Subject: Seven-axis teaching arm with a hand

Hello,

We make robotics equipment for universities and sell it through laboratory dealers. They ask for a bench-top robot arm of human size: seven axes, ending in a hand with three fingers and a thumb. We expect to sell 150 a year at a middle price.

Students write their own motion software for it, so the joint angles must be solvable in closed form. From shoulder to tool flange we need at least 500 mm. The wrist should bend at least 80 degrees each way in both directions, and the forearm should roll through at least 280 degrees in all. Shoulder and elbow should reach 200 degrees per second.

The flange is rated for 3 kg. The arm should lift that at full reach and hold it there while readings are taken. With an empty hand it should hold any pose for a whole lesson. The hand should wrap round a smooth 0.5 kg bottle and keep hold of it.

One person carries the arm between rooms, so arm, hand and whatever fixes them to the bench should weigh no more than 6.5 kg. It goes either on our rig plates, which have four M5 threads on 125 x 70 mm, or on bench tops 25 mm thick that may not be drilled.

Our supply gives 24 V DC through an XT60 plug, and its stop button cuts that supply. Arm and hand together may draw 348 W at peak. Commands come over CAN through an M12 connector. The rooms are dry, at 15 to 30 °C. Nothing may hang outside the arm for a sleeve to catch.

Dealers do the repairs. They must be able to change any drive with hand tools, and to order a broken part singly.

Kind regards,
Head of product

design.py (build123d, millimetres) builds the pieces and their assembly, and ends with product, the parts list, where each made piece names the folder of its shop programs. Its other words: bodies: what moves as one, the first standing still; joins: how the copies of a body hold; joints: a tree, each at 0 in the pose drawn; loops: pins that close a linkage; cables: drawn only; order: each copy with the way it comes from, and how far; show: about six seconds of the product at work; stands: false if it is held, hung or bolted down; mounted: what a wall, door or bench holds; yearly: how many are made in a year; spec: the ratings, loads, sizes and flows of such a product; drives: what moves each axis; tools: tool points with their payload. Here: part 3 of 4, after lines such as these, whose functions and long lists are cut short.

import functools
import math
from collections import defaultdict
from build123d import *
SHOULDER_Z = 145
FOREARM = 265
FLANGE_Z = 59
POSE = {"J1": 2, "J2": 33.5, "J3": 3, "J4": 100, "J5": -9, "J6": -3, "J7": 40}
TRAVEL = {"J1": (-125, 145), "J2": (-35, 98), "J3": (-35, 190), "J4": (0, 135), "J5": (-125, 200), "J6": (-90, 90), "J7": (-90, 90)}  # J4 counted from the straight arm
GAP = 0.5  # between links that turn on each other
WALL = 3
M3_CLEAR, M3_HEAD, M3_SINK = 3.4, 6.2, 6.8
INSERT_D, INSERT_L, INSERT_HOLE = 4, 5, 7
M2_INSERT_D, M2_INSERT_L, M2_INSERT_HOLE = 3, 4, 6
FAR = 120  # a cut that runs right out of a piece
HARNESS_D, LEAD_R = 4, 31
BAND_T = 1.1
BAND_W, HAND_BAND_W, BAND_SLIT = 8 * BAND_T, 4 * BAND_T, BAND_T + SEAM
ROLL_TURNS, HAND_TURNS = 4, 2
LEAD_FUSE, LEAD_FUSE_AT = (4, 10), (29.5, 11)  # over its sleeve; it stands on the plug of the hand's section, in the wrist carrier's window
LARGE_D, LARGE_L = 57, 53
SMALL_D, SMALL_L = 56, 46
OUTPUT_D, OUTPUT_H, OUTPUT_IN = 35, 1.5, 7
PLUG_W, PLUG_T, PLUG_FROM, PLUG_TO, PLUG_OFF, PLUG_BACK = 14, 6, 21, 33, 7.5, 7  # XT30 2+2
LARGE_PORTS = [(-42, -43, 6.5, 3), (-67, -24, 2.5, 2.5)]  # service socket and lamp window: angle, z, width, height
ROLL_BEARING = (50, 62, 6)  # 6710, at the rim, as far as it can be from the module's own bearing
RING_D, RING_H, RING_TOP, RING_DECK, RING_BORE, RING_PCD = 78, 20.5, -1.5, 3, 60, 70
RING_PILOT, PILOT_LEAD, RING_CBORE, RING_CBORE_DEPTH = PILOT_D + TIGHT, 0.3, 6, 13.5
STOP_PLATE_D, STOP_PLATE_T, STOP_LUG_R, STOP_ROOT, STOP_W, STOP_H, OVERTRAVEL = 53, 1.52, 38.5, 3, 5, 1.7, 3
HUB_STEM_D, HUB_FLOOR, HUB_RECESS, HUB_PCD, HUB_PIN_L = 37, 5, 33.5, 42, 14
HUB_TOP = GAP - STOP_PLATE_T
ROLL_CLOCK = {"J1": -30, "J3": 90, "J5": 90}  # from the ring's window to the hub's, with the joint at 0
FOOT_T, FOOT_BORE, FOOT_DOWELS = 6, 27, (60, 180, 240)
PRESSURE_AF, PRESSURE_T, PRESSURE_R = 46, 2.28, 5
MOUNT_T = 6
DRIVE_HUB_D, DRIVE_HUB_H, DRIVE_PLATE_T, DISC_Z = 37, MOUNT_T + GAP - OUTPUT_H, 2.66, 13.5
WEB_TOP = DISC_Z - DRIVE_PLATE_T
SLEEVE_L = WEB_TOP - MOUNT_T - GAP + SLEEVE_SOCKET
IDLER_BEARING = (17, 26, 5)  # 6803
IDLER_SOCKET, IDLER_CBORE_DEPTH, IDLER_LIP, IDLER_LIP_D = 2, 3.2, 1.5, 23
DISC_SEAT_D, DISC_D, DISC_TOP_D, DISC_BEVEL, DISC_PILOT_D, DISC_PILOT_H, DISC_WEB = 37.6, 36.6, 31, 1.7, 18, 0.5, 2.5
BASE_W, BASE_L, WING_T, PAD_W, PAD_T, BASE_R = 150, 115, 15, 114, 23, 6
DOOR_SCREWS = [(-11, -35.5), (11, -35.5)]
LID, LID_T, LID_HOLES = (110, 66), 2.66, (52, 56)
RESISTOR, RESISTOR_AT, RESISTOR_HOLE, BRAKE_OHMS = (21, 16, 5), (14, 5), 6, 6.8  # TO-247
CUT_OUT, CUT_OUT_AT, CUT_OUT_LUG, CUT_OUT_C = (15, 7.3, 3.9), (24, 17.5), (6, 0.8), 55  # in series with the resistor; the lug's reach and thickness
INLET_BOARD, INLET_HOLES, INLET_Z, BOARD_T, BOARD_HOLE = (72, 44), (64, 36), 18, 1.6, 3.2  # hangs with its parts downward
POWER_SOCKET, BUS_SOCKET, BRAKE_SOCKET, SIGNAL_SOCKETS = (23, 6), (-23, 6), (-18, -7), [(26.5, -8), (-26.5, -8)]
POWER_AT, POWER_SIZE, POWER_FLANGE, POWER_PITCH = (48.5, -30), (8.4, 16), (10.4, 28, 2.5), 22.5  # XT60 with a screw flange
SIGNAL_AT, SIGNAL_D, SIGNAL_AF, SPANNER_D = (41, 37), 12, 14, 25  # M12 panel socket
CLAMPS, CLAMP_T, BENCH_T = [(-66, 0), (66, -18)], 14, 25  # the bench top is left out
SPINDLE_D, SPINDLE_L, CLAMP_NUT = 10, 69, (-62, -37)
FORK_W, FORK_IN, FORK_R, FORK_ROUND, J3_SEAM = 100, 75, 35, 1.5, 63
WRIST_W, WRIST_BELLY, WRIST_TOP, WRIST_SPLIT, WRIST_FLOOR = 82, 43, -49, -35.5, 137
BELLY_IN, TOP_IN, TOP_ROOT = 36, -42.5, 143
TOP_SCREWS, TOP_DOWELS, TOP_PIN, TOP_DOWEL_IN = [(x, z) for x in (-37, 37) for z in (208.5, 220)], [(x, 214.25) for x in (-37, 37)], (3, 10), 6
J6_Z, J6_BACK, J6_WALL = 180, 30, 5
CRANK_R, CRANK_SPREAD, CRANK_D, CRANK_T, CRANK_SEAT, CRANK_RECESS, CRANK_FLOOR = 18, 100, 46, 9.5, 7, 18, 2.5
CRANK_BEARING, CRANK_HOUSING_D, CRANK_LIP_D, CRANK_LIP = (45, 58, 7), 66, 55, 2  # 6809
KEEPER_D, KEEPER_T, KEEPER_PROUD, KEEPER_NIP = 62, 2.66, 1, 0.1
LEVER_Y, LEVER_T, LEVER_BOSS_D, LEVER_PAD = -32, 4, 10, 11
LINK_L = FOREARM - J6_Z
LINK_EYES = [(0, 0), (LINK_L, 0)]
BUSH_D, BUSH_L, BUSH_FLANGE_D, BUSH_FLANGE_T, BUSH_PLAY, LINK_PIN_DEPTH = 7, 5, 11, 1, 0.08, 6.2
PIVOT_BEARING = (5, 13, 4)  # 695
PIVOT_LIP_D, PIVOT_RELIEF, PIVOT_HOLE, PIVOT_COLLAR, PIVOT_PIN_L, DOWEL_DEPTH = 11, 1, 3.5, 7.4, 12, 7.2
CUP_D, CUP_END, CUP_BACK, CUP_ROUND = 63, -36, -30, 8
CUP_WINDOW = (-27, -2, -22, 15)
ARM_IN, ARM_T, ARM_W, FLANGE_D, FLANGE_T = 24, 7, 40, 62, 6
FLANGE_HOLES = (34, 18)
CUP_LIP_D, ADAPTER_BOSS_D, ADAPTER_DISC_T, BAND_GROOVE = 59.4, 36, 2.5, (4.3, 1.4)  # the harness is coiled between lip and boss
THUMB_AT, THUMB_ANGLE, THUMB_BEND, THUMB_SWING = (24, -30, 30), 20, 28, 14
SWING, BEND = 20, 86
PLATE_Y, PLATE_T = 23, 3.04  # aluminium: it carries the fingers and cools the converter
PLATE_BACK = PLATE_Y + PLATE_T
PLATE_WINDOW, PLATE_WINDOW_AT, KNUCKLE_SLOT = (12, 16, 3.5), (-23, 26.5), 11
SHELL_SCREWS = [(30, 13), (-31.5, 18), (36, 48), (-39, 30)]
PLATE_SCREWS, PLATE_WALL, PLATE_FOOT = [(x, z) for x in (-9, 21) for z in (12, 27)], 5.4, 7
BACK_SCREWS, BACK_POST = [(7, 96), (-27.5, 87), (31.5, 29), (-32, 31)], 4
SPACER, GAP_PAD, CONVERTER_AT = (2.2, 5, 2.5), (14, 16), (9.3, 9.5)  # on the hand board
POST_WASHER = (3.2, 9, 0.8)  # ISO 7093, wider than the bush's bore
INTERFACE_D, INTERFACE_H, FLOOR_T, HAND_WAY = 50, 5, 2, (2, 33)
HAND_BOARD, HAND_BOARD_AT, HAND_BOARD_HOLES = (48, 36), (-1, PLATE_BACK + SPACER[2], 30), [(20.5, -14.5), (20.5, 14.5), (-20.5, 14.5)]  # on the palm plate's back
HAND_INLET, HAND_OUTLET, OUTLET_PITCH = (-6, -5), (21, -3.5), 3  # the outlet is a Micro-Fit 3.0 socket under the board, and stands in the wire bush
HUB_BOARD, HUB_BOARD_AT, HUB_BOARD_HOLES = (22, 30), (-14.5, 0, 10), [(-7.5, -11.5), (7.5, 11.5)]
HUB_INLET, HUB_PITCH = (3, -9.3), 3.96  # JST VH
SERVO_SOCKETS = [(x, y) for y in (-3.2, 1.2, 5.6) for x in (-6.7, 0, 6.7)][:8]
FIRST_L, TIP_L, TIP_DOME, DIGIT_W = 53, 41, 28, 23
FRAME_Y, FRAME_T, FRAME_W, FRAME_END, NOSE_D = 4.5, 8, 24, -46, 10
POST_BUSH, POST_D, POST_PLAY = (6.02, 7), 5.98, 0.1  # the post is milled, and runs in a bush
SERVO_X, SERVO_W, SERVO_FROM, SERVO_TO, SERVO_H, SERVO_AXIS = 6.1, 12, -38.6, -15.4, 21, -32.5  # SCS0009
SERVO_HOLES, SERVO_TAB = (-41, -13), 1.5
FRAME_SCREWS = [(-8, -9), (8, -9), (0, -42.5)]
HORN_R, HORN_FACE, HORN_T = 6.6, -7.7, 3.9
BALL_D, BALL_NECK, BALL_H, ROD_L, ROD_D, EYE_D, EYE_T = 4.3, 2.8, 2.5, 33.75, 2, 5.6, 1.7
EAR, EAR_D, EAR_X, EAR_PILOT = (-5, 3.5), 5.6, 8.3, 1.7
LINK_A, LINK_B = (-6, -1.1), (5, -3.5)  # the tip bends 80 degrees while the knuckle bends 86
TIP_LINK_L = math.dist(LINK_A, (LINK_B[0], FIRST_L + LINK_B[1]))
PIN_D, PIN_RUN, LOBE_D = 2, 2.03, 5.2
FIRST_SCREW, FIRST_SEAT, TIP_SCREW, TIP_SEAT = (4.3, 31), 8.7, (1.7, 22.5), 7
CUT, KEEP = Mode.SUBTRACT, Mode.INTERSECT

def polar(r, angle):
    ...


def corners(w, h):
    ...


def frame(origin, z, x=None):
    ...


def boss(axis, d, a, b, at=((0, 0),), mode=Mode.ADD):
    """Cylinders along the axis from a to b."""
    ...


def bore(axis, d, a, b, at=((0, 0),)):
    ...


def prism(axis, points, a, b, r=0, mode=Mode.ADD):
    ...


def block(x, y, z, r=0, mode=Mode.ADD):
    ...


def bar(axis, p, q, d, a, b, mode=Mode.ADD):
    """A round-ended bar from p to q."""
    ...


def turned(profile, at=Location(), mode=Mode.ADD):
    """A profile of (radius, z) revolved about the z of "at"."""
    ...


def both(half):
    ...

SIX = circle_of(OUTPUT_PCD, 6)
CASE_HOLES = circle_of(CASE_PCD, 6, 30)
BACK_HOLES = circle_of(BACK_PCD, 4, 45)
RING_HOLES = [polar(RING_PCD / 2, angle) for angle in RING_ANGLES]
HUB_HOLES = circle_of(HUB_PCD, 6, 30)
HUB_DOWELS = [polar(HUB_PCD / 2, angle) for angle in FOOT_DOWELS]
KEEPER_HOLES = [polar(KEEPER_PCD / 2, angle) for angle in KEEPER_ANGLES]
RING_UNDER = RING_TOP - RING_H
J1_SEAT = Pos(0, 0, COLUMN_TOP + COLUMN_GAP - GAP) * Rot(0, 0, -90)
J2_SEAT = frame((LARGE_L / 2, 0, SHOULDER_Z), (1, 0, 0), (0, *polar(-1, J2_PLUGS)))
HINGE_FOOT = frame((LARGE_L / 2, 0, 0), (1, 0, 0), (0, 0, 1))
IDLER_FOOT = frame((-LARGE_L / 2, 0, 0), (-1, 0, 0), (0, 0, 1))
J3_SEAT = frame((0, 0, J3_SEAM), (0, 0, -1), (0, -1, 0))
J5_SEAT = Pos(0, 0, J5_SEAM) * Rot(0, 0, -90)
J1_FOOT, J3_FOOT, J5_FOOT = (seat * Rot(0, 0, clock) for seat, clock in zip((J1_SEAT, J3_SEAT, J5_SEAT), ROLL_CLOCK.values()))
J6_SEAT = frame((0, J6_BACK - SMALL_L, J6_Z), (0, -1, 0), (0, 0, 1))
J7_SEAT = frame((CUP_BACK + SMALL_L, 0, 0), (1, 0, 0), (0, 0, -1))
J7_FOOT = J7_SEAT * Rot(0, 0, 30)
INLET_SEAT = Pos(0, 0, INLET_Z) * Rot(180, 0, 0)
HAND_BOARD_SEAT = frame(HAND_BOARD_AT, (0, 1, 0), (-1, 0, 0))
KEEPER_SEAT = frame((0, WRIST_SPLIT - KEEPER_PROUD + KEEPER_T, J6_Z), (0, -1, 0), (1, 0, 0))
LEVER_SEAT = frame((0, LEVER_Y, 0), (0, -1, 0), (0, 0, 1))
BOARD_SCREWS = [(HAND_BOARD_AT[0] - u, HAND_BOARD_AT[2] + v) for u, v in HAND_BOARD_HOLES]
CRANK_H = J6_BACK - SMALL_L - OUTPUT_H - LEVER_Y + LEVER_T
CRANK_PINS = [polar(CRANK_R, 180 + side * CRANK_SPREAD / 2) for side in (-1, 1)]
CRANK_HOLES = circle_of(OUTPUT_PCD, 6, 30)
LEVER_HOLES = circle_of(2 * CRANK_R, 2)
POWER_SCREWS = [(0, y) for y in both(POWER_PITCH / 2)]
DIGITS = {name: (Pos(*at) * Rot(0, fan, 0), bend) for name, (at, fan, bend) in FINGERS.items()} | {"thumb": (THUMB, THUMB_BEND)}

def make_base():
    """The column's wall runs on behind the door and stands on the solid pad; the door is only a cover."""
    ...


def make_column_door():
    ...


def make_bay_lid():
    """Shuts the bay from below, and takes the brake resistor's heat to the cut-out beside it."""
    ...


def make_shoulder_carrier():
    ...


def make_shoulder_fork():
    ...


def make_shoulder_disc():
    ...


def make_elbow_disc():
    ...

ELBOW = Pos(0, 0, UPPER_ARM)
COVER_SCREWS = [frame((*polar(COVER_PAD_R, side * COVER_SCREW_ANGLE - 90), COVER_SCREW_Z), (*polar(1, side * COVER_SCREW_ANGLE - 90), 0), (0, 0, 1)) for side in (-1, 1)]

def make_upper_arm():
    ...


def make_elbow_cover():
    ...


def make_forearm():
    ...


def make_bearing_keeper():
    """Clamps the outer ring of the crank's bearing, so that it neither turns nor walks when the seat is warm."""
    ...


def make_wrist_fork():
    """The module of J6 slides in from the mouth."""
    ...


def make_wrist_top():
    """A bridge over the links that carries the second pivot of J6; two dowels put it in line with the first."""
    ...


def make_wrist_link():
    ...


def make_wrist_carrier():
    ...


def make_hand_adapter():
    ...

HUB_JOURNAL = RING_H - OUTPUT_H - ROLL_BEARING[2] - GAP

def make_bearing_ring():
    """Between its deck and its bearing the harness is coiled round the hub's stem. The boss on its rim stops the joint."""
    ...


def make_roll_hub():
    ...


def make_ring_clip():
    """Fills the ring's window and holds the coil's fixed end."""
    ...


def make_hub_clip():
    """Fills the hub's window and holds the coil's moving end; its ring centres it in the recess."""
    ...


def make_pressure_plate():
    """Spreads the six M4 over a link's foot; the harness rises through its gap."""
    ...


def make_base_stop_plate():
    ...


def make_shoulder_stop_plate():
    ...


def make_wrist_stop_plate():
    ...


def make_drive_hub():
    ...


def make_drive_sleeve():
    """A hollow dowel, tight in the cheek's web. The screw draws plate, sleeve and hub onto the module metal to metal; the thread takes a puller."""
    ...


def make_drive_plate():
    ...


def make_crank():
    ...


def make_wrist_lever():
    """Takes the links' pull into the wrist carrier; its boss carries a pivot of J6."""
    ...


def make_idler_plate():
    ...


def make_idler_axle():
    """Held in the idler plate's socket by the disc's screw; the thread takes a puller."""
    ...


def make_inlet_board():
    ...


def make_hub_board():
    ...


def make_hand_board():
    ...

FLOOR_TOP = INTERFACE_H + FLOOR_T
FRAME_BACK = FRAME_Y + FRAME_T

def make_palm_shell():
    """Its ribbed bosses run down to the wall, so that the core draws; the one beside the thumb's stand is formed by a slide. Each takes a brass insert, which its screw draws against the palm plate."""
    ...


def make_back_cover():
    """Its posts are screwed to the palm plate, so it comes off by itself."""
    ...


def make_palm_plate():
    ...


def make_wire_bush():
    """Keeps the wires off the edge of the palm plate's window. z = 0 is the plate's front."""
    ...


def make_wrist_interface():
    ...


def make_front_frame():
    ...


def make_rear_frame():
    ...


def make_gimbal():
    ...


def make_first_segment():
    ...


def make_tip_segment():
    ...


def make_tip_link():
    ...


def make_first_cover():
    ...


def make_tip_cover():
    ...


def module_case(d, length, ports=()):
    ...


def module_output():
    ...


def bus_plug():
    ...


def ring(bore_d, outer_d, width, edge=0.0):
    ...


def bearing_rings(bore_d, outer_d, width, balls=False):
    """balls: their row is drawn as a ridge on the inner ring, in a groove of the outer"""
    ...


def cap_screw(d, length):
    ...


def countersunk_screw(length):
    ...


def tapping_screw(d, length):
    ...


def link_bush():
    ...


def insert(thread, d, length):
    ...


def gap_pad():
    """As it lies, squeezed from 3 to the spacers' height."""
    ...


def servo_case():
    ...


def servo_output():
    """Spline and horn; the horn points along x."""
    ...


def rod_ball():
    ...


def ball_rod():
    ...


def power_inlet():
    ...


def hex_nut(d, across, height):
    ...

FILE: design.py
def brake_resistor():
    """Its screw hole is the origin, and its leads point along -x."""
    length, width, height = RESISTOR
    with BuildPart() as p:
        block((RESISTOR_HOLE - length, RESISTOR_HOLE), both(width / 2), (0, height))
        bore("z", M3_CLEAR, 0, height)
        boss("x", 1.2, RESISTOR_HOLE - length - 5, RESISTOR_HOLE - length, [(y, height / 2) for y in both(5)])
    return p.part


def thermal_cut_out():
    """Its lug's hole is the origin, and its leads point along -x."""
    (length, width, height), (reach, lug_t) = CUT_OUT, CUT_OUT_LUG
    with BuildPart() as p:
        block((-reach - length, -reach), both(width / 2), (0, height), 1)
        bar("z", (-reach, 0), (0, 0), width - 1, 0, lug_t)
        bore("z", M3_CLEAR, 0, lug_t)
        boss("x", 1.2, -reach - length - 2, -reach - length, [(y, height / 2) for y in both(1.8)])
    return p.part


def clamp_frame():
    """Its jaw bears on a wing of the base."""
    half, low = CLAMP_T / 2, -BENCH_T - 14
    outside = [(11, WING_T + 3), (-4, 33), (-42, 48), (-80, 48), (-106, 34), (-116, 5), (-116, -30), (-104, -60), (-70, -70), (-25, -64), (9, low - 14)]
    inside = [(9, low), (-30, low - 3), (-66, low), (-83, -25), (-83, 5), (-70, 20), (-40, 20), (-18, WING_T + 3)]
    with BuildPart() as p:
        with BuildSketch(Plane.YZ):
            with BuildLine():
                Spline(*outside)
                Line(outside[-1], inside[0])
                Spline(*inside)
                Line(inside[-1], outside[0])
            make_face()
        extrude(amount=half, both=True)
        for side in (-1, 1):
            prism("x", [(0, 24), (-14, 33), (-44, 42), (-72, 42), (-82, 34), (-74, 26), (-40, 25)], side * 2, side * half, 3, CUT)
            prism("x", [(-90, 12), (-100, 17), (-110, 8), (-110, -30), (-100, -54), (-70, -64), (-20, -57), (-20, -48), (-70, -46), (-90, -28)], side * 2, side * half, 3, CUT)
        bar("z", (0, 4), (0, -12), CLAMP_T - 1, WING_T, WING_T + 4)
        boss("z", 2 * SPINDLE_D, *CLAMP_NUT)
        bore("z", SPINDLE_D, *CLAMP_NUT)
    return p.part


def clamp_spindle():
    """Its pad bears on the underside of the bench."""
    r, end = SPINDLE_D / 2, -BENCH_T - SPINDLE_L
    with BuildPart() as p:
        turned([(0, -BENCH_T), (11, -BENCH_T), (11, -BENCH_T - 3), (r, -BENCH_T - 7), (r, end + 14), (7, end + 14), (7, end), (0, end)])
        boss("y", 6, *both(36), [(0, end + 7)])
    return p.part


# ==== The links in the pose
BENCH = Pos(0, 0, BENCH_T + SPINDLE_L)
L1 = BENCH * Rot(0, 0, POSE["J1"])
L2 = L1 * Pos(0, 0, SHOULDER_Z) * Rot(-POSE["J2"], 0, 0)
L3 = L2 * Rot(0, 0, POSE["J3"])
L4 = L3 * ELBOW * Rot(-POSE["J4"], 0, 0)
L5 = L4 * Rot(0, 0, POSE["J5"])
L6 = L5 * Pos(0, 0, FOREARM) * Rot(0, POSE["J6"], 0)
L7 = L6 * Rot(POSE["J7"], 0, 0)
HAND = L7 * Pos(0, 0, FLANGE_Z) * Rot(0, 0, -90)
X, Y, Z, DOWN = (1, 0, 0), (0, 1, 0), (0, 0, 1), (0, 0, -1)

places, bodies, joins, joints, loops, drives, cables = defaultdict(list), {"base": []}, [], [], [], [], []


def point(at, p=(0, 0, 0)):
    return list((at * Pos(*p)).position)


def heading(at, v):
    return list((at * Pos(*v)).position - at.position)


def put(piece, body, at):
    """Adds a copy of the piece to the body and gives its name."""
    places[piece].append(at)
    name = f"{piece}-{len(places[piece])}"
    bodies.setdefault(body, []).append(name)
    return name


def step(names, at=None, way_in=Z, travel=30):
    names = [names] if isinstance(names, str) else list(names)
    return {"put": names} if at is None else {"put": names, "from": heading(at, way_in), "travel": travel}


def group(name, steps, at, way_in, travel):
    return [{"group": name, "steps": steps}, step("@" + name, at, way_in, travel)]


def screws(kind, body, at, holes=((0, 0),), z=0, travel=30):
    """A step that drives screws along the z of "at", their heads bearing at z. Those that go into metal come with a dry nylon locking patch."""
    return step([put(kind, body, at * Pos(x, y, z)) for x, y in holes], at, Z, travel)


def inserts(host, body, at, holes=((0, 0),), z=0, travel=30, kind="Insert M3"):
    set_in = screws(kind, body, at, holes, z, travel)
    joins.extend([name, host, "press"] for name in set_in["put"])  # knurled, and melted in with a hot tip
    return set_in


def hinge(name, on, moves, at, axis, limits=None):
    joints.append({"name": name, "type": "hinge", "on": on, "moves": moves, "at": point(at), "axis": heading(at, axis)} | ({"range": list(limits)} if limits else {}))


def module(size, joint, on, seat, moves, foot):
    """A joint module: its case, its output, its two plugs and its rating."""
    pair = [put(f"{size} module case", on, seat), put(f"{size} module output", moves, foot)]
    plugs = [put("Bus plug", on, seat * Pos(0, y, PLUG_BACK - (LARGE_L if size == "Large" else SMALL_L))) for y in both(PLUG_OFF)]
    joins.extend([plug, pair[0], "press"] for plug in plugs)  # plugged in by hand and held by their contacts
    # J2 holds the stretched arm and hand at about its rated torque. The full payload at full reach takes J2 and J4 over rated but under peak: a load to lift, not to hold for long.
    drives.append({"joint": joint, "by": pair, "brake": False} | ({"rated": 12, "peak": 40, "speed": 200} if size == "Large" else {"rated": 3.5, "peak": 5 if joint == "J6" else 12, "speed": 687}))  # J6's driver is set to 5, to spare the wrist links
    return pair, plugs


def bearing(kind, at, shaft, shaft_body, seat, seat_body):
    """One ring is pressed, onto the shaft or into the seat, whichever is named; the other slides."""
    rings = [put(f"{kind} bearing inner", shaft_body, at), put(f"{kind} bearing outer", seat_body, at)]
    joins.extend([one, other, "press"] for one, other in zip(rings, (shaft, seat)) if other)
    return rings


def dowel(at, depth, host, body, kind="Pivot pin"):
    """A step that presses a pin so deep into its host, whose face is z = 0 of "at"."""
    pin = put(kind, body, at * Pos(0, 0, -depth))
    joins.append([pin, host, "press"])
    return step(pin, at)


def roll_joint(joint, size, stop, host, on, seat, link, moves, foot, aside=0):
    """Module, ring, bearing, hub and the harness's coil are built aside and screwed into the host; the stop plate and the next link are dowelled and clamped on the hub.
    aside: how far off the axis the pressure plate comes in."""
    face, hub_at, plate_at = seat * Pos(0, 0, RING_UNDER), foot * Pos(0, 0, RING_UNDER + OUTPUT_H), foot * Pos(0, 0, GAP + FOOT_T)
    pair, plugs = module(size, joint, on, face, moves, foot * Pos(0, 0, RING_UNDER))
    housing, hub = put("Bearing ring", on, face), put("Roll hub", moves, hub_at)
    rings = bearing("Roll", seat * Pos(0, 0, RING_TOP - ROLL_BEARING[2]), None, moves, housing, on)
    dowels = [dowel(foot * Pos(*at, GAP), HUB_PIN_L - FOOT_T, hub, moves, "Hub pin") for at in HUB_DOWELS]
    joins.extend([pin["put"][0], link, "press"] for pin in dowels)
    drive = [step(pair), step(housing, seat), screws("Countersunk M3x8", on, face, CASE_HOLES, RING_DECK), step(put("Ring clip", on, face), seat, X), step(rings, seat),
             *group(f"{joint} hub", [step(hub), *dowels], seat, Z, 40), screws("Screw M3x10", moves, hub_at, SIX, HUB_FLOOR), step(put("Hub clip", moves, hub_at), seat), step(plugs, seat, X, 15)]
    plate = put("Pressure plate", moves, plate_at)
    laying = {"put": [plate], "path": [heading(foot, move) for move in ((0, 0, 4), (0, aside, 0), (0, 0, FAR))]} if aside else step(plate, foot)
    return [inserts(host, on, seat, RING_HOLES, RING_UNDER), *group(f"{joint} drive", drive, seat, Z, 90), screws("Screw M3x12", on, seat, RING_HOLES, RING_TOP - RING_CBORE_DEPTH),
            step(put(stop, moves, foot * Pos(0, 0, HUB_TOP)), foot), step(link, foot), laying, screws("Screw M4x16", moves, plate_at, HUB_HOLES, PRESSURE_T)]


def hinge_module(joint, on, seat, moves, foot, plugged):
    """The module, with the idler plate on its back, slides into its link and is screwed to the far wall; the drive hub goes on its output."""
    pair, plugs = module("Large", joint, on, seat, moves, foot)
    back, plugging = seat * Pos(0, 0, -LARGE_L) * Rot(180, 0, 0), [step(plugs, seat, X, 30)]
    drive = [step(pair), step(put("Idler plate", on, back), back), screws("Screw M3x8", on, back, BACK_HOLES, MOUNT_T - IDLER_CBORE_DEPTH), *plugging * plugged]
    return [*group(f"{joint} drive", drive, seat, DOWN, 75), screws("Countersunk M3x10", on, seat, CASE_HOLES, MOUNT_T), *plugging * (not plugged), step(put("Drive hub", moves, foot * Pos(0, 0, OUTPUT_H)), foot)]


def hinge_pivots(at, disc, cheeks, hub_body, axle_body):
    """One cheek is dowelled and bolted to the drive hub, the other takes the idler axle; a disc covers each."""
    right, left = at * HINGE_FOOT, at * IDLER_FOOT
    axle = put("Idler axle", axle_body, left * Pos(0, 0, MOUNT_T - IDLER_SOCKET))
    rings = bearing("Idler", left * Pos(0, 0, MOUNT_T + GAP + IDLER_LIP), None, axle_body, cheeks, hub_body)
    sleeves = [put("Drive sleeve", hub_body, right * Pos(x, y, WEB_TOP - SLEEVE_L)) for x, y in SIX]
    joins.extend([sleeve, cheeks, "press"] for sleeve in sleeves)
    return [step(sleeves, right), step(put("Drive plate", hub_body, right * Pos(0, 0, WEB_TOP)), right), screws("Countersunk M3x18", hub_body, right, SIX, DISC_Z), step(rings, left), step(axle, left),
            *[one for side, body in ((right, hub_body), (left, axle_body)) for one in (step(put(disc, body, side * Pos(0, 0, DISC_Z)), side), screws("Countersunk M3x16", body, side, z=DISC_Z + DISC_WEB))]]


def pivot(at, host):
    """A pivot of J6: the steps that press its pin in, and the bearing onto the pin by its inner ring. The outer ring slides into a cheek, which shuts both in."""
    pressing = dowel(at, DOWEL_DEPTH, host, "wrist carrier")
    return [pressing, step(bearing("Pivot", at, pressing["put"][0], "wrist carrier", None, "wrist"), at)]


def meet(p, r, q, s, side):
    """Where the circles of radius r about p and s about q cross."""
    d = math.dist(p, q)
    turn = math.degrees(math.atan2(q[1] - p[1], q[0] - p[0]) + side * math.acos((r * r + d * d - s * s) / (2 * r * d)))
    return turn, tuple(a + b for a, b in zip(p, polar(r, turn)))


def digit(name, at, bend, swing):
    """One digit on its frames: the steps that build its root, those that add its tip and covers, and the face that its screws bear on."""
    gimbal_body, first_body, tip_body, link_body = (f"{name} {part}" for part in ("gimbal", "first", "tip", "link"))
    swung, knuckle = at * Rot(0, swing, 0), Rot(0, swing, 0) * Rot(bend, 0, 0)
    middle = polar(FIRST_L, 90 + bend)
    turn, b = meet(middle, math.hypot(*LINK_B), LINK_A, TIP_LINK_L, 1)
    first, tip = at * knuckle, swung * Pos(0, *middle) * Rot(turn - math.degrees(math.atan2(LINK_B[1], LINK_B[0])), 0, 0)
    link_at = swung * frame((0, *LINK_A), (0, b[0] - LINK_A[0], b[1] - LINK_A[1]), X)
    front, rear = put("Front frame", "hand", at), put("Rear frame", "hand", at)
    gimbal, link = put("Gimbal", gimbal_body, swung), put("Tip link", link_body, link_at)
    first_bone, tip_bone = put("First segment", first_body, first), put("Tip segment", tip_body, tip)
    palm_side, back = at * frame((0, 0, 0), (0, -1, 0), X), at * frame((0, FRAME_BACK + POST_PLAY, 0), Y)
    bush = put("Post bush", "hand", at * frame((0, FRAME_Y, 0), Y))
    joins.append([bush, front, "press"])

    def pin(length, host, body, place, where):
        copy = put(f"Pin 2x{length}", body, place * frame((-length / 2, *where), X))
        joins.append([copy, host, "press"])  # its knurl bites into one wall
        return step(copy, place, X)

    def cover(piece, body, place, where, seat):
        return [step(put(piece, body, place), place, Z, 60), *[screws("Tapping 2.2x6.5", body, place * frame((side * seat, *where), (side, 0, 0)), travel=9) for side in (-1, 1)]]

    servos, rods = [], []
    for side, label, joint, other in ((-1, "left", "bend", "swing"), (1, "right", "swing", "bend")):
        horn_body, rod_body, axis, ball_y = f"{name} {label} horn", f"{name} {label} rod", (side * SERVO_X, SERVO_AXIS), HORN_FACE - BALL_H
        ear = point(knuckle, (side * (EAR_X + BALL_H), *EAR))
        angle, (x, z) = meet(axis, HORN_R, (ear[0], ear[2]), math.sqrt(ROD_L**2 - (ear[1] - ball_y) ** 2), -side)
        horn = at * Pos(axis[0], 0, axis[1]) * Rot(0, -angle, 0)
        pair = [put("Servo case", "hand", at * Pos(axis[0], 0, 0)), put("Servo output", horn_body, horn)]
        along = (Vector(ear) - Vector(x, ball_y, z)).normalized()
        low, high = at * frame((x, ball_y, z), (0, -1, 0)), at * frame(ear, heading(knuckle, (side, 0, 0)))
        unit = [put("Ball rod", rod_body, at * frame((x, ball_y, z), along, Vector(Y).cross(along))), put("Rod ball", horn_body, low), put("Rod ball", first_body, high)]
        servos += [step(pair, palm_side, Z, 35), screws("Tapping 2.2x6.5", "hand", palm_side, [(axis[0], hole) for hole in SERVO_HOLES], SERVO_TAB - FRAME_Y, 10)]
        rods += [step(unit, at, (side * 0.7, -0.7, 0), 12), screws("Tapping 2x9", horn_body, low, z=BALL_H, travel=12), screws("Tapping 2x9", first_body, high, z=BALL_H, travel=12)]
        hinge(horn_body, "hand", horn_body, horn, Y)
        joints.append({"name": rod_body, "type": "ball", "on": horn_body, "moves": rod_body, "at": point(low), "axis": heading(at, along)})
        loops.append({"between": [rod_body, first_body], "type": "ball", "at": point(high)})
        # Both servos share each motion; the ratings are those of the pair at the knuckle, through horns and rods
        drives.append({"joint": f"{name} {joint}", "with": f"{name} {other}", "by": pair, "rated": 0.11, "peak": 0.34, "speed": 600})
    hinge(f"{name} swing", "hand", gimbal_body, at, Y, (-SWING - swing, SWING - swing))  # beyond 55 degrees of bend the horns leave less swing, 8 degrees in a fist
    hinge(f"{name} bend", gimbal_body, first_body, swung, X, (-bend, BEND - bend))
    if swing:
        joints[-1]["after"] = {f"{name} swing": -swing}
    hinge(tip_body, first_body, tip_body, tip, X)
    hinge(link_body, gimbal_body, link_body, link_at, X)
    loops.append({"between": [link_body, tip_body], "at": point(tip, (0, *LINK_B)), "axis": heading(swung, X)})
    bones = [step(gimbal), step(link, link_at), pin(8, gimbal, gimbal_body, swung, LINK_A), step(first_bone, first, Y, 30), pin(14, first_bone, first_body, first, (0, 0))]
    outer = [*cover("First cover", first_body, first, FIRST_SCREW, FIRST_SEAT), step(tip_bone, tip), pin(14, first_bone, first_body, first, (0, FIRST_L)), pin(8, tip_bone, tip_body, tip, LINK_B),
             *cover("Tip cover", tip_body, tip, TIP_SCREW, TIP_SEAT)]
    steps = [step([front, rear]), step(bush, back), *servos, *group(f"{name} bones", bones, palm_side, Z, 40), screws("Large washer M3", gimbal_body, back), screws("Tapping 2.2x9.5", gimbal_body, back, z=POST_WASHER[2]), *rods]
    return steps, outer, at * frame((0, FRAME_BACK + PLATE_T, 0), Y, X)


# ==== Hand
def mount(name, through=None):
    """A digit is built aside and screwed on; a shell that it reaches through goes on before its tip and covers."""
    root, outer, seat = digit(name, HAND * DIGITS[name][0], DIGITS[name][1], THUMB_SWING * (name == "thumb"))
    fixing = screws("Tapping 2.2x9.5", "hand", seat, [(x, -z) for x, z in FRAME_SCREWS])
    return [*group(name, root, seat, DOWN, 60), fixing, *through, *outer] if through else [*group(name, root + outer, seat, DOWN, 60), fixing]


def from_back(holes, y):
    """The frame and the places of what goes in from the back of the hand."""
    return HAND * frame((0, y, 0), Y, X), [(x, -z) for x, z in holes]


interface, palm_shell, palm_plate = (put(piece, "hand", HAND) for piece in ("Wrist interface", "Palm shell", "Palm plate"))
under_hand, hand_board_at = HAND * Rot(180, 0, 0), HAND * HAND_BOARD_SEAT
pad = put("Gap pad", "hand", hand_board_at * Pos(*CONVERTER_AT))
joins.append([pad, palm_plate, "glue"])  # by its adhesive face
wire_bush = put("Wire bush", "hand", HAND * frame((PLATE_WINDOW_AT[0], PLATE_Y, PLATE_WINDOW_AT[1]), Y, X))
joins.append([wire_bush, palm_plate, "press"])
shell_steps = [{"group": "palm shell", "steps": [step(palm_shell), inserts(palm_shell, "hand", *from_back(SHELL_SCREWS, PLATE_Y), kind="Insert M2")]},
               {"put": ["@palm shell"], "path": [heading(HAND, move) for move in ((4, -14, 2), (8, -30, 12), (-1, -38, 16), (0, -40, 16))]}]
hand_steps = [
    step(interface), inserts(interface, "hand", under_hand, corners(*FLANGE_HOLES)), inserts(interface, "hand", *from_back(PLATE_SCREWS, PLATE_Y)),
    step(put("Hub board", "hand", HAND * Pos(*HUB_BOARD_AT)), HAND), screws("Tapping 2.2x6.5", "hand", HAND * Pos(*HUB_BOARD_AT), HUB_BOARD_HOLES, BOARD_T),  # the hub lead is plugged into it now, while it lies open
    *mount("thumb", shell_steps),
    *group("fingers", [step(palm_plate), step(wire_bush, HAND, (0, -1, 0)), *mount("middle"), *mount("index"), *mount("ring")], HAND, Y, 130),  # the hub lead's free plug is passed out through the bush as the plate comes in
    screws("Countersunk M3x8", "hand", *from_back(PLATE_SCREWS, PLATE_BACK)), screws("Screw M2x8", "hand", *from_back(SHELL_SCREWS, PLATE_BACK)),
    step(pad, HAND, Y), screws("Spacer M2", "hand", *from_back(BOARD_SCREWS, PLATE_BACK)),
    step(put("Hand board", "hand", hand_board_at), HAND, Y),  # held off the plate, it takes that plug, and carries it back into the bush
    screws("Screw M2x8", "hand", hand_board_at, HAND_BOARD_HOLES, BOARD_T),
    step(put("Back cover", "hand", HAND), HAND, Y), screws("Screw M2x8", "hand", *from_back(BACK_SCREWS, PLATE_BACK + BACK_POST)),
    step(put("Hand adapter", "hand", L7), HAND, DOWN), screws("Countersunk M3x10", "hand", under_hand, corners(*FLANGE_HOLES), FLANGE_T),
]

# ==== Arm, from the base out
base, door, carrier = put("Base", "base", BENCH), put("Column door", "base", BENCH), put("Shoulder carrier", "carrier", L1)
fork, upper, forearm = put("Shoulder fork", "fork", L2), put("Upper arm", "upper arm", L3), put("Forearm", "forearm", L4)
wrist, wrist_top, cup = put("Wrist fork", "wrist", L5), put("Wrist top", "wrist", L5), put("Wrist carrier", "wrist carrier", L6)
OVER = Rot(180, 0, 0)
below = BENCH * OVER
inlet_at, board_at, resistor_at, cut_out_at = BENCH * Pos(*POWER_AT, PAD_T), BENCH * INLET_SEAT, BENCH * Pos(*RESISTOR_AT, LID_T), BENCH * Pos(*CUT_OUT_AT, LID_T)
lid_steps = [step(put("Bay lid", "base", BENCH))]
for on_lid, spot, screw, height in (("Brake resistor", resistor_at, "Countersunk M3x12", RESISTOR[2]), ("Thermal cut-out", cut_out_at, "Countersunk M3x8", CUT_OUT_LUG[1])):
    lid_steps += [step(put(on_lid, "base", spot), BENCH), screws(screw, "base", spot * OVER, z=LID_T), screws("Nut M3", "base", spot, z=height)]
base_steps = [
    step(base), inserts(base, "base", board_at, corners(*INLET_HOLES)), inserts(base, "base", below, corners(*LID_HOLES), -LID_T),
    step(put("Signal socket", "base", BENCH * Pos(*SIGNAL_AT, PAD_T)), BENCH), step(put("Socket nut", "base", BENCH * Pos(*SIGNAL_AT, PAD_T - WALL) * OVER), below),
    step(put("Power inlet", "base", inlet_at), BENCH), screws("Tapping 2.2x9.5", "base", inlet_at, POWER_SCREWS, POWER_FLANGE[2]),
    *roll_joint("J1", "Large", "Base stop plate", base, "base", BENCH * J1_SEAT, carrier, "carrier", L1 * J1_FOOT),
    *group("door", [step(door), inserts(door, "base", below, [(x, -y) for x, y in DOOR_SCREWS], -PAD_T)], BENCH, (0, -1, 0), 60), screws("Screw M3x8", "base", below, [(x, -y) for x, y in DOOR_SCREWS], WALL - PAD_T),
    step(put("Inlet board", "base", board_at), below), screws("Screw M3x6", "base", board_at, corners(*INLET_HOLES), BOARD_T),  # its sockets and fuse face the open bay, and the leads are plugged now
    *group("lid", lid_steps, below, Z, 30), screws("Countersunk M3x8", "base", below, corners(*LID_HOLES)),
]
j2_steps = hinge_module("J2", "carrier", L1 * J2_SEAT, "fork", L2 * HINGE_FOOT, plugged=False)
j4_steps = hinge_module("J4", "forearm", L4 * HINGE_FOOT, "upper arm", L3 * ELBOW * HINGE_FOOT, plugged=True)
upper_steps = [step(upper), *[inserts(upper, "upper arm", L3 * at) for at in COVER_SCREWS], *roll_joint("J3", "Large", "Shoulder stop plate", upper, "upper arm", L3 * J3_SEAT, fork, "fork", L2 * J3_FOOT)]
forearm_steps = [step(forearm), *j4_steps, *roll_joint("J5", "Small", "Wrist stop plate", forearm, "forearm", L4 * J5_SEAT, wrist, "wrist", L5 * J5_FOOT, aside=3)]

crank_at, lever_at, up = L5 * J6_SEAT * Rot(0, 0, -POSE["J6"]) * Pos(0, 0, OUTPUT_H), L6 * LEVER_SEAT, (0, -1, 0)
crank, lever = put("Crank", "crank", crank_at), put("Wrist lever", "wrist carrier", lever_at)
j6, j6_plugs = module("Small", "J6", "wrist", L5 * J6_SEAT, "crank", crank_at * Pos(0, 0, -OUTPUT_H) * Rot(0, 0, 30))
j7, j7_plugs = module("Small", "J7", "wrist carrier", L6 * J7_SEAT, "hand", L7 * J7_FOOT)
fuse_at = L6 * J7_SEAT * Pos(*LEAD_FUSE_AT, PLUG_BACK - SMALL_L + PLUG_T / 2)
lead_fuse = put("Lead fuse", "wrist carrier", fuse_at)
joins.append([lead_fuse, j7_plugs[1], "solder"])  # its wire end, in the cup of the plug's plus pin
belly_pivot, top_pivot = pivot(L6 * frame((0, BELLY_IN, 0), Y), cup), pivot(L6 * frame((0, TOP_IN, 0), up), lever)
keeper_at = L5 * KEEPER_SEAT

crank_rings = bearing("Crank", keeper_at * Pos(0, 0, -CRANK_BEARING[2]), None, "crank", wrist, "wrist")
crank_dowels, lever_dowels, link_steps = [], [], []
for link_body, spot, turned_round in zip(("left link", "right link"), CRANK_PINS, (Location(), Pos(LINK_L, 0) * Rot(0, 0, 180))):
    crank_pin, lever_pin = crank_at * Pos(*spot, CRANK_H), lever_at * Pos(*spot, LEVER_T)
    link_at = L5 * frame(point(L5.inverse() * crank_pin), up, Z) * turned_round
    link = put("Wrist link", link_body, link_at * Pos(0, 0, BUSH_FLANGE_T))
    bushes = [put("Link bush", link_body, link_at * Pos(*eye)) for eye in LINK_EYES]
    joins.extend([bush, link, "press"] for bush in bushes)
    crank_dowels.append(dowel(crank_pin, LINK_PIN_DEPTH, crank, "crank"))
    lever_dowels.append(dowel(lever_pin, LINK_PIN_DEPTH, lever, "wrist carrier"))
    link_steps += group(link_body, [step(link), step(bushes, link_at, DOWN, 10)], L5, up, 30)
    hinge(link_body, "crank", link_body, crank_pin, DOWN)
    loops.append({"between": [link_body, "wrist carrier"], "at": point(lever_pin), "axis": heading(L6, Y)})
top_face = L5 * frame((0, WRIST_SPLIT, 0), up, X)
carrier_steps = [
    step(cup), inserts(cup, "wrist carrier", lever_at, LEVER_HOLES), *belly_pivot,
    *group("lever", [step(lever), *lever_dowels, *top_pivot], L6, up, 20), screws("Countersunk M3x10", "wrist carrier", lever_at, LEVER_HOLES, LEVER_T),
    step(j7, L6, X, 70), screws("Screw M3x8", "wrist carrier", L6 * J7_SEAT * OVER, BACK_HOLES, SMALL_L + MOUNT_T - IDLER_CBORE_DEPTH), step(j7_plugs[0], L6, DOWN, 15),
    *group("fused plug", [step(j7_plugs[1]), step(lead_fuse, fuse_at)], L6, DOWN, 15),
]
wrist_steps = [
    inserts(wrist, "wrist", top_face, TOP_SCREWS), inserts(wrist, "wrist", keeper_at, KEEPER_HOLES, -KEEPER_NIP), *[dowel(top_face * Pos(*at), TOP_DOWEL_IN, wrist, "wrist", "Pin 3x10") for at in TOP_DOWELS],
    step(crank_rings, L5, up), step(put("Bearing keeper", "wrist", keeper_at), keeper_at), screws("Countersunk M3x8", "wrist", keeper_at, KEEPER_HOLES, KEEPER_T),
    step(j6, L5, Z, FAR), step(j6_plugs, L5, Z, 40), *group("crank", [step(crank), *crank_dowels], L5, up, 35), screws("Screw M3x12", "crank", crank_at, CRANK_HOLES, CRANK_SEAT),
    *group("J7 drive", carrier_steps, L5, up, 100), *link_steps,
    step(wrist_top, L5, up), screws("Screw M3x12", "wrist", top_face, TOP_SCREWS, WRIST_SPLIT - TOP_IN),
    screws("Screw M3x10", "wrist", L5 * J6_SEAT * OVER, BACK_HOLES, SMALL_L + J6_WALL),
]
clamps = [[put(piece, "base", BENCH * Pos(x, y, 0)) for piece in ("Clamp frame", "Clamp spindle")] for x, y in CLAMPS]
order = [
    *base_steps, *j2_steps,
    *group("upper arm", upper_steps, L2, Z, 110), *hinge_pivots(L2, "Shoulder disc", fork, "fork", "carrier"),
    *group("forearm", forearm_steps, L4, Z, 110), *hinge_pivots(L3 * ELBOW, "Elbow disc", upper, "upper arm", "forearm"),
    step(put("Elbow cover", "upper arm", L3), L3, up, 50), *[screws("Screw M3x8", "upper arm", L3 * at, z=WALL) for at in COVER_SCREWS],
    *wrist_steps, *group("hand", hand_steps, L6, X, 70), screws("Screw M3x12", "hand", L7 * J7_FOOT, SIX, OUTPUT_H + CRANK_SEAT),
    *[step(clamp, BENCH, up, 150) for clamp in clamps],
]

ARM = {"J1": ("base", "carrier", L1 * J1_SEAT, Z), "J2": ("carrier", "fork", L2, (-1, 0, 0)), "J3": ("fork", "upper arm", L3 * Pos(0, 0, J3_SEAM), Z), "J4": ("upper arm", "forearm", L4, (-1, 0, 0)),
       "J5": ("forearm", "wrist", L5 * J5_SEAT, Z), "J6": ("wrist", "wrist carrier", L6, Y), "J7": ("wrist carrier", "hand", L7, X)}
for axis_name, (on_body, moving_body, place, direction) in ARM.items():
    hinge(axis_name, on_body, moving_body, place, direction, [end - POSE[axis_name] for end in TRAVEL[axis_name]])
hinge("crank", "wrist", "crank", crank_at, DOWN)

# Rails: 24 V, 20 A from the outside adapter, whose stop button cuts it, by the XT60 inlet to the inlet board (15 A fuse, surge diode, bulk capacitor, and a chopper that gives braking energy to the 6.8 ohm resistor on the bay's lid,
#   through a thermal cut-out that opens its 4 A when the lid passes 55 C),
#   then by harness sections 1 to 7 to the drivers inside modules J1 to J7, each of which feeds its own motor (8 A peak) and reads its own two encoders, and by section 8 (3 A time-lag fuse on its plug at J7) to the hand board (3 A fast fuse); no brakes, no fans.
# CAN, 1 Mbit/s: M12 socket, inlet board (120 ohm), the same sections, hand board (120 ohm).
# 6 V, 8 A and the servo bus: from the hand board's converter and controller by the hub lead to the hub board, and from there, behind a 1.1 A resettable fuse each, one lead to each of the eight servos (1 A stall).
#   The hub lead is three 18 AWG wires with a latching plug at each end: JST VH (10 A) at the hub board, Micro-Fit 3.0 (8.5 A) at the hand board. Its slack lets that plug stand 45 out of the palm plate's back.
# Sections 1, 4, 5 and 7 have PTFE cores, 18 AWG for 24 V and 26 AWG for CAN. Sections 2, 3 and 6 are a high-flex band of eight 22 AWG cores of 0.08 strands, three for each pole and two for CAN.
#   Section 8 is four such cores: they carry the hand's 2.2 A, and fit the crimp contacts of its JST XH inlet. The 15 A fuse is too large for them, so the plus core starts behind a fuse of its own, which opens within 0.3 s at 15 A.
# Each section has a plug at both ends, passes every way with them on, and is long enough to be plugged with its drive held outside the link.
def cable(d, finish, *legs):
    """legs: a body, its frame, and points in that frame."""
    spots = [(body, Vector(point(at, p))) for body, at, *run in legs for p in run]
    ways = [sum(((q - p).normalized() for (_, p), (_, q) in zip(spots[max(k - 1, 0):k + 1], spots[max(k - 1, 0) + 1:k + 2])), Vector()).normalized() for k in range(len(spots))]
    cables.append({"d": d, "finish": finish, "through": [[body, [round(v, 2) for v in p], [round(v, 3) for v in w]] for (body, p), w in zip(spots, ways)]})


def harness(*legs):
    cable(HARNESS_D, "black rubber", *legs)


def band(*legs):
    cable(BAND_T, "black rubber", *legs)


def turn_of(r, z, first, last):
    count = math.ceil(abs(last - first) / 15)
    return [(*polar(r, first + (last - first) * k / count), z) for k in range(count + 1)]


def coil(joint, turns, on, seat, moves, foot, outer_d, inner_d, z, clock=0):
    """The band lies like a clock spring between the fixed bore and the hub, and draws in or opens out as the joint turns. It never bends under 18 in radius, 16 times its thickness.
    Its length lies midway between that which is tight on the hub at one stop and that which fills the bore at the other, so neither end is pulled."""
    outer, inner = (outer_d - BAND_T) / 2, (inner_d + BAND_T) / 2
    least, now, most = (turns + (clock + angle) / 360 for angle in (TRAVEL[joint][0] - OVERTRAVEL, POSE[joint], TRAVEL[joint][1] + OVERTRAVEL))
    length = math.pi * (least * (outer - (least - 1) * BAND_T / 2) + most * (inner + (most - 1) * BAND_T / 2))
    bulge, count = 6 * (length / (2 * math.pi * now) - (outer + inner) / 2), round(15 * now)
    spiral = [(outer - (outer - inner) * u + bulge * u * (1 - u), 360 * now * u) for u in (k / count for k in range(1, count))]
    return [(on, seat, *[(*polar(r, angle), z) for r, angle in spiral[:count // 2]]), (moves, foot, *[(*polar(r, angle - 360 * now), z) for r, angle in spiral[count // 2:]])]


def through_roll(joint, on, seat, length, moves, foot):
    """From a roll module's second plug up through the ring's clip, round the coil, and through the hub's clip into the next link."""
    plug, low, high = RING_UNDER - length + PLUG_BACK + PLUG_T / 2, RING_BORE / 2 - 1 + BAND_SLIT / 2, (HUB_STEM_D + BAND_SLIT) / 2
    deck, roof = RING_UNDER + RING_DECK, RING_UNDER + OUTPUT_H + HUB_JOURNAL
    turns = coil(joint, ROLL_TURNS, on, seat, moves, foot, RING_BORE, HUB_STEM_D, (deck + roof) / 2, ROLL_CLOCK[joint])
    return [(on, seat, (LEAD_R, -PLUG_OFF, plug), (low, 0, RING_UNDER - 12), (low, 0, RING_UNDER), (low, 0, deck)), *turns, (moves, foot, (high, 0, roof), (high, 0, roof + 3), (high, 0, GAP), (high, 0, GAP + FOOT_T + PRESSURE_T))]


def first_plug(length):
    return LEAD_R, PLUG_OFF, RING_UNDER - length + PLUG_BACK - PLUG_T / 2


def from_plug(y, length):
    """A lead leaves its plug along the module, toward the front."""
    return [(LEAD_R, y, PLUG_BACK - length + PLUG_T / 2 + z) for z in (0, 5)]


def on_inlet_board(at, dx=0, dy=0, height=3):
    return point(INLET_SEAT, (at[0] + dx, at[1] + dy, BOARD_T + height))


j2_at, j2_plug, j7_band = L1 * J2_SEAT, PLUG_BACK - LARGE_L, (SMALL_D + BAND_SLIT) / 2
for side, colour in ((-1, "red rubber"), (1, "black rubber")):
    cable(2.6, colour, ("base", BENCH, (POWER_AT[0], POWER_AT[1] + side * 3.6, PAD_T - WALL - 4), (48.5 - side, -25 + side * 3, 8 + side * 1.5), (47 - side * 2, -13 + side, 10 + side * 1.5), *[on_inlet_board(POWER_SOCKET, dx, side * 2.5) for dx in (12, 2)]))
resistor_leads = [("base", resistor_at, *[(RESISTOR_HOLE - RESISTOR[0] - 5 - dx, y, RESISTOR[2] / 2) for dx in (0, 2)]) for y in both(5)]
cut_out_leads = [("base", cut_out_at, *[(-CUT_OUT_LUG[0] - CUT_OUT[0] - 2 - dx, y, CUT_OUT[2] / 2) for dx in (0, 2)]) for y in both(1.8)]
cable(1.5, "red rubber", resistor_leads[0], ("base", BENCH, (-14, 2.5, 5), (-18, 4.7, 10), on_inlet_board(BRAKE_SOCKET, 0, 2.3, 0)))
cable(1.5, "red rubber", resistor_leads[1], ("base", BENCH, (-11.5, 12.8, 5), (-8, 15.7, 4.7)), (*cut_out_leads[0][:2], *cut_out_leads[0][:1:-1]))
cable(1.5, "red rubber", cut_out_leads[1], ("base", BENCH, (-9, 19.3, 4.7), (-15.5, 16, 5.5), (-18, 10.5, 10), on_inlet_board(BRAKE_SOCKET, 0, -2.3, 0)))
cable(2.5, "black rubber", ("base", BENCH, (*SIGNAL_AT, PAD_T - WALL - 5), (43, 30, 8), (45, 17, 10), on_inlet_board(SIGNAL_SOCKETS[0], 9)))
cable(2, "black rubber", ("base", BENCH, on_inlet_board(SIGNAL_SOCKETS[1], -9), (-45, 3, 12), (-46.5, -5, 11.5), (-44.5, -14, 9.5), (-34, -19, 9), (-18, -19.5, 9), (-6, -22, 10.5), (-1, -26.5, 16.5), (1.5, -28, 24)), ("base", BENCH * J1_SEAT, first_plug(LARGE_L)))
for side, colour in ((1, "red rubber"), (-1, "black rubber")):  # section 1 doesn't move, and has no sleeve
    cable(1.6, colour, ("base", BENCH, *[on_inlet_board(BUS_SOCKET, dx, -side * 2.5) for dx in (-2, -12)], (-44 - side, -8 + side * 1.5, 9.5), (-45 - side, -15, 7), (-34, -19.5 - side, 6), (-18, -19.5 - side, 6),
                        (-4, -21.5 - side, 7.5), (2 + side, -26, 15), (4 + side, -27.8, 23)), ("base", BENCH * J1_SEAT, first_plug(LARGE_L)))
band(*through_roll("J1", "base", BENCH * J1_SEAT, LARGE_L, "carrier", L1 * J1_FOOT), ("carrier", L1, (-8, -22, 119)), ("carrier", j2_at, *from_plug(PLUG_OFF, LARGE_L)[::-1]))
j3_run = through_roll("J3", "upper arm", L3 * J3_SEAT, LARGE_L, "fork", L2 * J3_FOOT)
band(("carrier", j2_at, (LEAD_R, -PLUG_OFF, j2_plug + PLUG_T / 2), (*polar(30, -2), j2_plug + 13), *turn_of(29.5, -LARGE_L / 2, 25, 140)),
     ("fork", L2, (0, 24, 33), (10, 18, 39), (19, 3, 42), (15, -13, 42), (0, -17, 42), (-13, -9, 43), (-18.5, -1.5, 48)), *[(body, at, *run[::-1]) for body, at, *run in j3_run[::-1]])
harness(("upper arm", L3 * J3_SEAT, first_plug(LARGE_L)), ("upper arm", L3, (-5, -28, 150), (8, -14, 160), (22, -11, 175), (21, -23, 191), (10, -37, 203), (0, -33, 216)),
        ("forearm", L4 * HINGE_FOOT, *[(*polar(r, a), z) for r, a, z in ((38, 222, -LARGE_L / 2), *[(32, a, -LARGE_L / 2) for a in (195, 160, 125)], *[(32, a, -LARGE_L / 2) for a in (95, 65)], (32, 35, -29))], *from_plug(PLUG_OFF, LARGE_L)[::-1]))
harness(("forearm", L4 * HINGE_FOOT, *from_plug(-PLUG_OFF, LARGE_L)), ("forearm", L4, (-4, 12.5, 34), (8, 17.5, 41), (18, 14, 44), (20, -4, 44), (8, -17, 45), (6, -28, 54)), ("forearm", L4 * J5_SEAT, first_plug(SMALL_L)))
band(*through_roll("J5", "forearm", L4 * J5_SEAT, SMALL_L, "wrist", L5 * J5_FOOT), ("wrist", L5, (24, 4, 147), (32, 11, 168), (32, 9, 190), (21, 8, 206)), ("wrist", L5 * J6_SEAT, *from_plug(-PLUG_OFF, SMALL_L)[::-1]))
harness(("wrist", L5 * J6_SEAT, *from_plug(PLUG_OFF, SMALL_L)), ("wrist", L5, (-14, 5, 212), (-21, -8, 214), (-13, -21, 218), (2, -21, 223), (3, -10, 228)), ("wrist carrier", L6 * J7_SEAT, *from_plug(-PLUG_OFF, SMALL_L)[::-1]))
groove = ARM_IN + ARM_T - BAND_GROOVE[1] / 2
band(("wrist carrier", L6, (CUP_BACK + PLUG_BACK + PLUG_T / 2, PLUG_OFF, -LEAD_R), (-10, 1, -29.5), *[(x, 0, -j7_band) for x in (CUP_WINDOW[1], 8, 14)]),
     *coil("J7", HAND_TURNS, "wrist carrier", L6 * J7_SEAT, "hand", L7 * J7_SEAT, CUP_LIP_D, ADAPTER_BOSS_D, 4),
     ("hand", L7, (ARM_IN + 0.5, 0.5, -19), (28, 0, -15.5), *[(groove, 0, z) for z in (-10, 0, 25, FLANGE_Z - 10, FLANGE_Z)]), ("hand", HAND, (*HAND_WAY, FLOOR_TOP)), ("hand", HAND * HAND_BOARD_SEAT, *[(HAND_INLET[0], HAND_INLET[1] - dy, BOARD_T + 3) for dy in (9, 2)]))
plus_core = [(-7.9, 10.2, -29.4), (-6.1, 8, -29.2), (-5.3, 4.5, -29), (-3.9, 2.6, -28.8), *[(x, 1.5 * BAND_T, -j7_band) for x in (-1.5, 0.5)]]  # of section 8, from its fuse into the band
band(("wrist carrier", fuse_at, *[(0, 0, LEAD_FUSE[1] - z) for z in (2, 0)]), ("wrist carrier", L6, *plus_core))
# The hub lead's slack lies in a bow round the servos' leads. Rows are x, y, z of its middle wire, and x, z from wire to wire.
hub_bow = [(-24, 7.5, 26.5, -0.5, 2), (-28.5, 0.5, 27, -0.5, 2), (-31.5, -5.5, 25.5, -1.5, 2.5), (-30.5, -12.5, 24.5, -2, 2), (-19, -22.5, 21, -1.5, 2.5),
           (-12.5, -23.5, 30, -3, 0), (-12, -18.5, 37.5, -3, 0), (-12, -12.5, 37.5, -3, 0), (-12, -9, 33, -3.5, 0)]
for k, colour in ((1, "black rubber"), (0, "red rubber"), (-1, "white rubber")):  # return, 6 V and servo bus
    cable(1.6, colour, ("hand", HAND * HAND_BOARD_SEAT, *[(HAND_OUTLET[0], HAND_OUTLET[1] + k * OUTLET_PITCH, -depth) for depth in (8, 16)]), ("hand", HAND, *[(x + k * dx, y, z + k * dz) for x, y, z, dx, dz in hub_bow]),
          ("hand", HAND * Pos(*HUB_BOARD_AT), *[(HUB_INLET[0] - k * HUB_PITCH, HUB_INLET[1], BOARD_T + height) for height in (15, 9)]))
for number, (digit_name, (place, _)) in enumerate(DIGITS.items()):
    for x, spot in zip(both(SERVO_X), SERVO_SOCKETS[2 * number:]):
        socket = point(Pos(*HUB_BOARD_AT), (*spot, BOARD_T + 4))
        approach = {"index": [(x / 3 - 32, -8, -54), (x - 6, -7, -50), (x, -1, -45)], "middle": [(x / 2 - 1, -8, -49), (x, -1, -45)], "ring": [(x + 5, -8, -51), (x, -1, -45)], "thumb": [(14, -8, -48), (x + 3, -2, -46)]}[digit_name]
        cable(1.6, "white rubber", ("hand", HAND, socket, (socket[0], socket[1], 27)), ("hand", HAND * place, *approach, (x, 1.3, SERVO_FROM)))

if __name__ == "__main__":
    def copies(name, piece):
        return [place * piece for place in places[name]]

    idler_pair, pivot_pair = bearing_rings(*IDLER_BEARING), bearing_rings(*PIVOT_BEARING)
    roll_pair, crank_pair = bearing_rings(*ROLL_BEARING, balls=True), bearing_rings(*CRANK_BEARING, balls=True)
    assembly = Compound(children=[
        *copies("Base", make_base()),  # Base
        *copies("Column door", make_column_door()),  # Column door
        *copies("Bay lid", make_bay_lid()),  # Bay lid
        *copies("Shoulder carrier", make_shoulder_carrier()),  # Shoulder carrier
        *copies("Shoulder fork", make_shoulder_fork()),  # Shoulder fork
        *copies("Shoulder disc", make_shoulder_disc()),  # Shoulder disc
        *copies("Upper arm", make_upper_arm()),  # Upper arm
        *copies("Elbow cover", make_elbow_cover()),  # Elbow cover
        *copies("Elbow disc", make_elbow_disc()),  # Elbow disc
        *copies("Forearm", make_forearm()),  # Forearm
        *copies("Wrist fork", make_wrist_fork()),  # Wrist fork
        *copies("Wrist top", make_wrist_top()),  # Wrist top
        *copies("Bearing keeper", make_bearing_keeper()),  # Bearing keeper
        *copies("Crank", make_crank()),  # Crank
        *copies("Wrist link", make_wrist_link()),  # Wrist link
        *copies("Wrist lever", make_wrist_lever()),  # Wrist lever
        *copies("Wrist carrier", make_wrist_carrier()),  # Wrist carrier
        *copies("Hand adapter", make_hand_adapter()),  # Hand adapter
        *copies("Bearing ring", make_bearing_ring()),  # Bearing ring
        *copies("Roll hub", make_roll_hub()),  # Roll hub
        *copies("Ring clip", make_ring_clip()),  # Ring clip
        *copies("Hub clip", make_hub_clip()),  # Hub clip
        *copies("Base stop plate", make_base_stop_plate()),  # Base stop plate
        *copies("Shoulder stop plate", make_shoulder_stop_plate()),  # Shoulder stop plate
        *copies("Wrist stop plate", make_wrist_stop_plate()),  # Wrist stop plate
        *copies("Pressure plate", make_pressure_plate()),  # Pressure plate
        *copies("Drive hub", make_drive_hub()),  # Drive hub
        *copies("Drive sleeve", make_drive_sleeve()),  # Drive sleeve
        *copies("Drive plate", make_drive_plate()),  # Drive plate
        *copies("Idler plate", make_idler_plate()),  # Idler plate
        *copies("Idler axle", make_idler_axle()),  # Idler axle
        *copies("Inlet board", make_inlet_board()),  # Inlet board
        *copies("Hub board", make_hub_board()),  # Hub board
        *copies("Hand board", make_hand_board()),  # Hand board
        *copies("Wrist interface", make_wrist_interface()),  # Wrist interface
        *copies("Palm plate", make_palm_plate()),  # Palm plate
        *copies("Wire bush", make_wire_bush()),  # Wire bush
        *copies("Palm shell", make_palm_shell()),  # Palm shell
        *copies("Back cover", make_back_cover()),  # Back cover
        *copies("Front frame", make_front_frame()),  # Front frame
        *copies("Rear frame", make_rear_frame()),  # Rear frame
        *copies("Gimbal", make_gimbal()),  # Gimbal
        *copies("First segment", make_first_segment()),  # First segment
        *copies("Tip segment", make_tip_segment()),  # Tip segment
        *copies("Tip link", make_tip_link()),  # Tip link
        *copies("First cover", make_first_cover()),  # First cover
        *copies("Tip cover", make_tip_cover()),  # Tip cover
        *copies("Large module case", module_case(LARGE_D, LARGE_L, LARGE_PORTS)),  # Large module case
        *copies("Large module output", module_output()),  # Large module output
        *copies("Small module case", module_case(SMALL_D, SMALL_L)),  # Small module case
        *copies("Small module output", module_output()),  # Small module output
        *copies("Servo case", servo_case()),  # Servo case
        *copies("Servo output", servo_output()),  # Servo output
        *copies("Ball rod", ball_rod()),  # Ball rod
        *copies("Rod ball", rod_ball()),  # Rod ball
        *copies("Roll bearing inner", roll_pair[0]),  # Roll bearing inner
        *copies("Roll bearing outer", roll_pair[1]),  # Roll bearing outer
        *copies("Idler bearing inner", idler_pair[0]),  # Idler bearing inner
        *copies("Idler bearing outer", idler_pair[1]),  # Idler bearing outer
        *copies("Pivot bearing inner", pivot_pair[0]),  # Pivot bearing inner
        *copies("Pivot bearing outer", pivot_pair[1]),  # Pivot bearing outer
        *copies("Crank bearing inner", crank_pair[0]),  # Crank bearing inner
        *copies("Crank bearing outer", crank_pair[1]),  # Crank bearing outer
        *copies("Screw M2x8", cap_screw(2, 8)),  # Screw M2x8
        *copies("Screw M3x6", cap_screw(3, 6)),  # Screw M3x6
        *copies("Screw M3x8", cap_screw(3, 8)),  # Screw M3x8
        *copies("Screw M3x10", cap_screw(3, 10)),  # Screw M3x10
        *copies("Screw M3x12", cap_screw(3, 12)),  # Screw M3x12
        *copies("Screw M4x16", cap_screw(4, 16)),  # Screw M4x16
        *copies("Countersunk M3x10", countersunk_screw(10)),  # Countersunk M3x10
        *copies("Countersunk M3x8", countersunk_screw(8)),  # Countersunk M3x8
        *copies("Countersunk M3x12", countersunk_screw(12)),  # Countersunk M3x12
        *copies("Countersunk M3x18", countersunk_screw(18)),  # Countersunk M3x18
        *copies("Countersunk M3x16", countersunk_screw(16)),  # Countersunk M3x16
        *copies("Tapping 2x9", tapping_screw(2, 9)),  # Tapping 2x9
        *copies("Tapping 2.2x6.5", tapping_screw(2.2, 6.5)),  # Tapping 2.2x6.5
        *copies("Tapping 2.2x9.5", tapping_screw(2.2, 9.5)),  # Tapping 2.2x9.5

        *copies("Insert M2", insert(2, M2_INSERT_D, M2_INSERT_L)),  # Insert M2
        *copies("Insert M3", insert(3, INSERT_D, INSERT_L)),  # Insert M3
        *copies("Large washer M3", ring(*POST_WASHER)),  # Large washer M3
        *copies("Spacer M2", ring(*SPACER)),  # Spacer M2
        *copies("Gap pad", gap_pad()),  # Gap pad
        *copies("Nut M3", hex_nut(3, 5.5, 2.4)),  # Nut M3
        *copies("Pin 3x10", ring(0, *TOP_PIN, 0.3)),  # Pin 3x10
        *copies("Pin 2x8", ring(0, PIN_D, 8, 0.2)),  # Pin 2x8
        *copies("Pin 2x14", ring(0, PIN_D, 14, 0.2)),  # Pin 2x14
        *copies("Pivot pin", ring(0, PIVOT_BEARING[0], PIVOT_PIN_L, 0.5)),  # Pivot pin
        *copies("Hub pin", ring(0, PIVOT_BEARING[0], HUB_PIN_L, 0.5)),  # Hub pin
        *copies("Link bush", link_bush()),  # Link bush
        *copies("Post bush", ring(*POST_BUSH, FRAME_T)),  # Post bush
        *copies("Brake resistor", brake_resistor()),  # Brake resistor
        *copies("Thermal cut-out", thermal_cut_out()),  # Thermal cut-out
        *copies("Bus plug", bus_plug()),  # Bus plug
        *copies("Lead fuse", ring(0, *LEAD_FUSE, 0.5)),  # Lead fuse
        *copies("Power inlet", power_inlet()),  # Power inlet
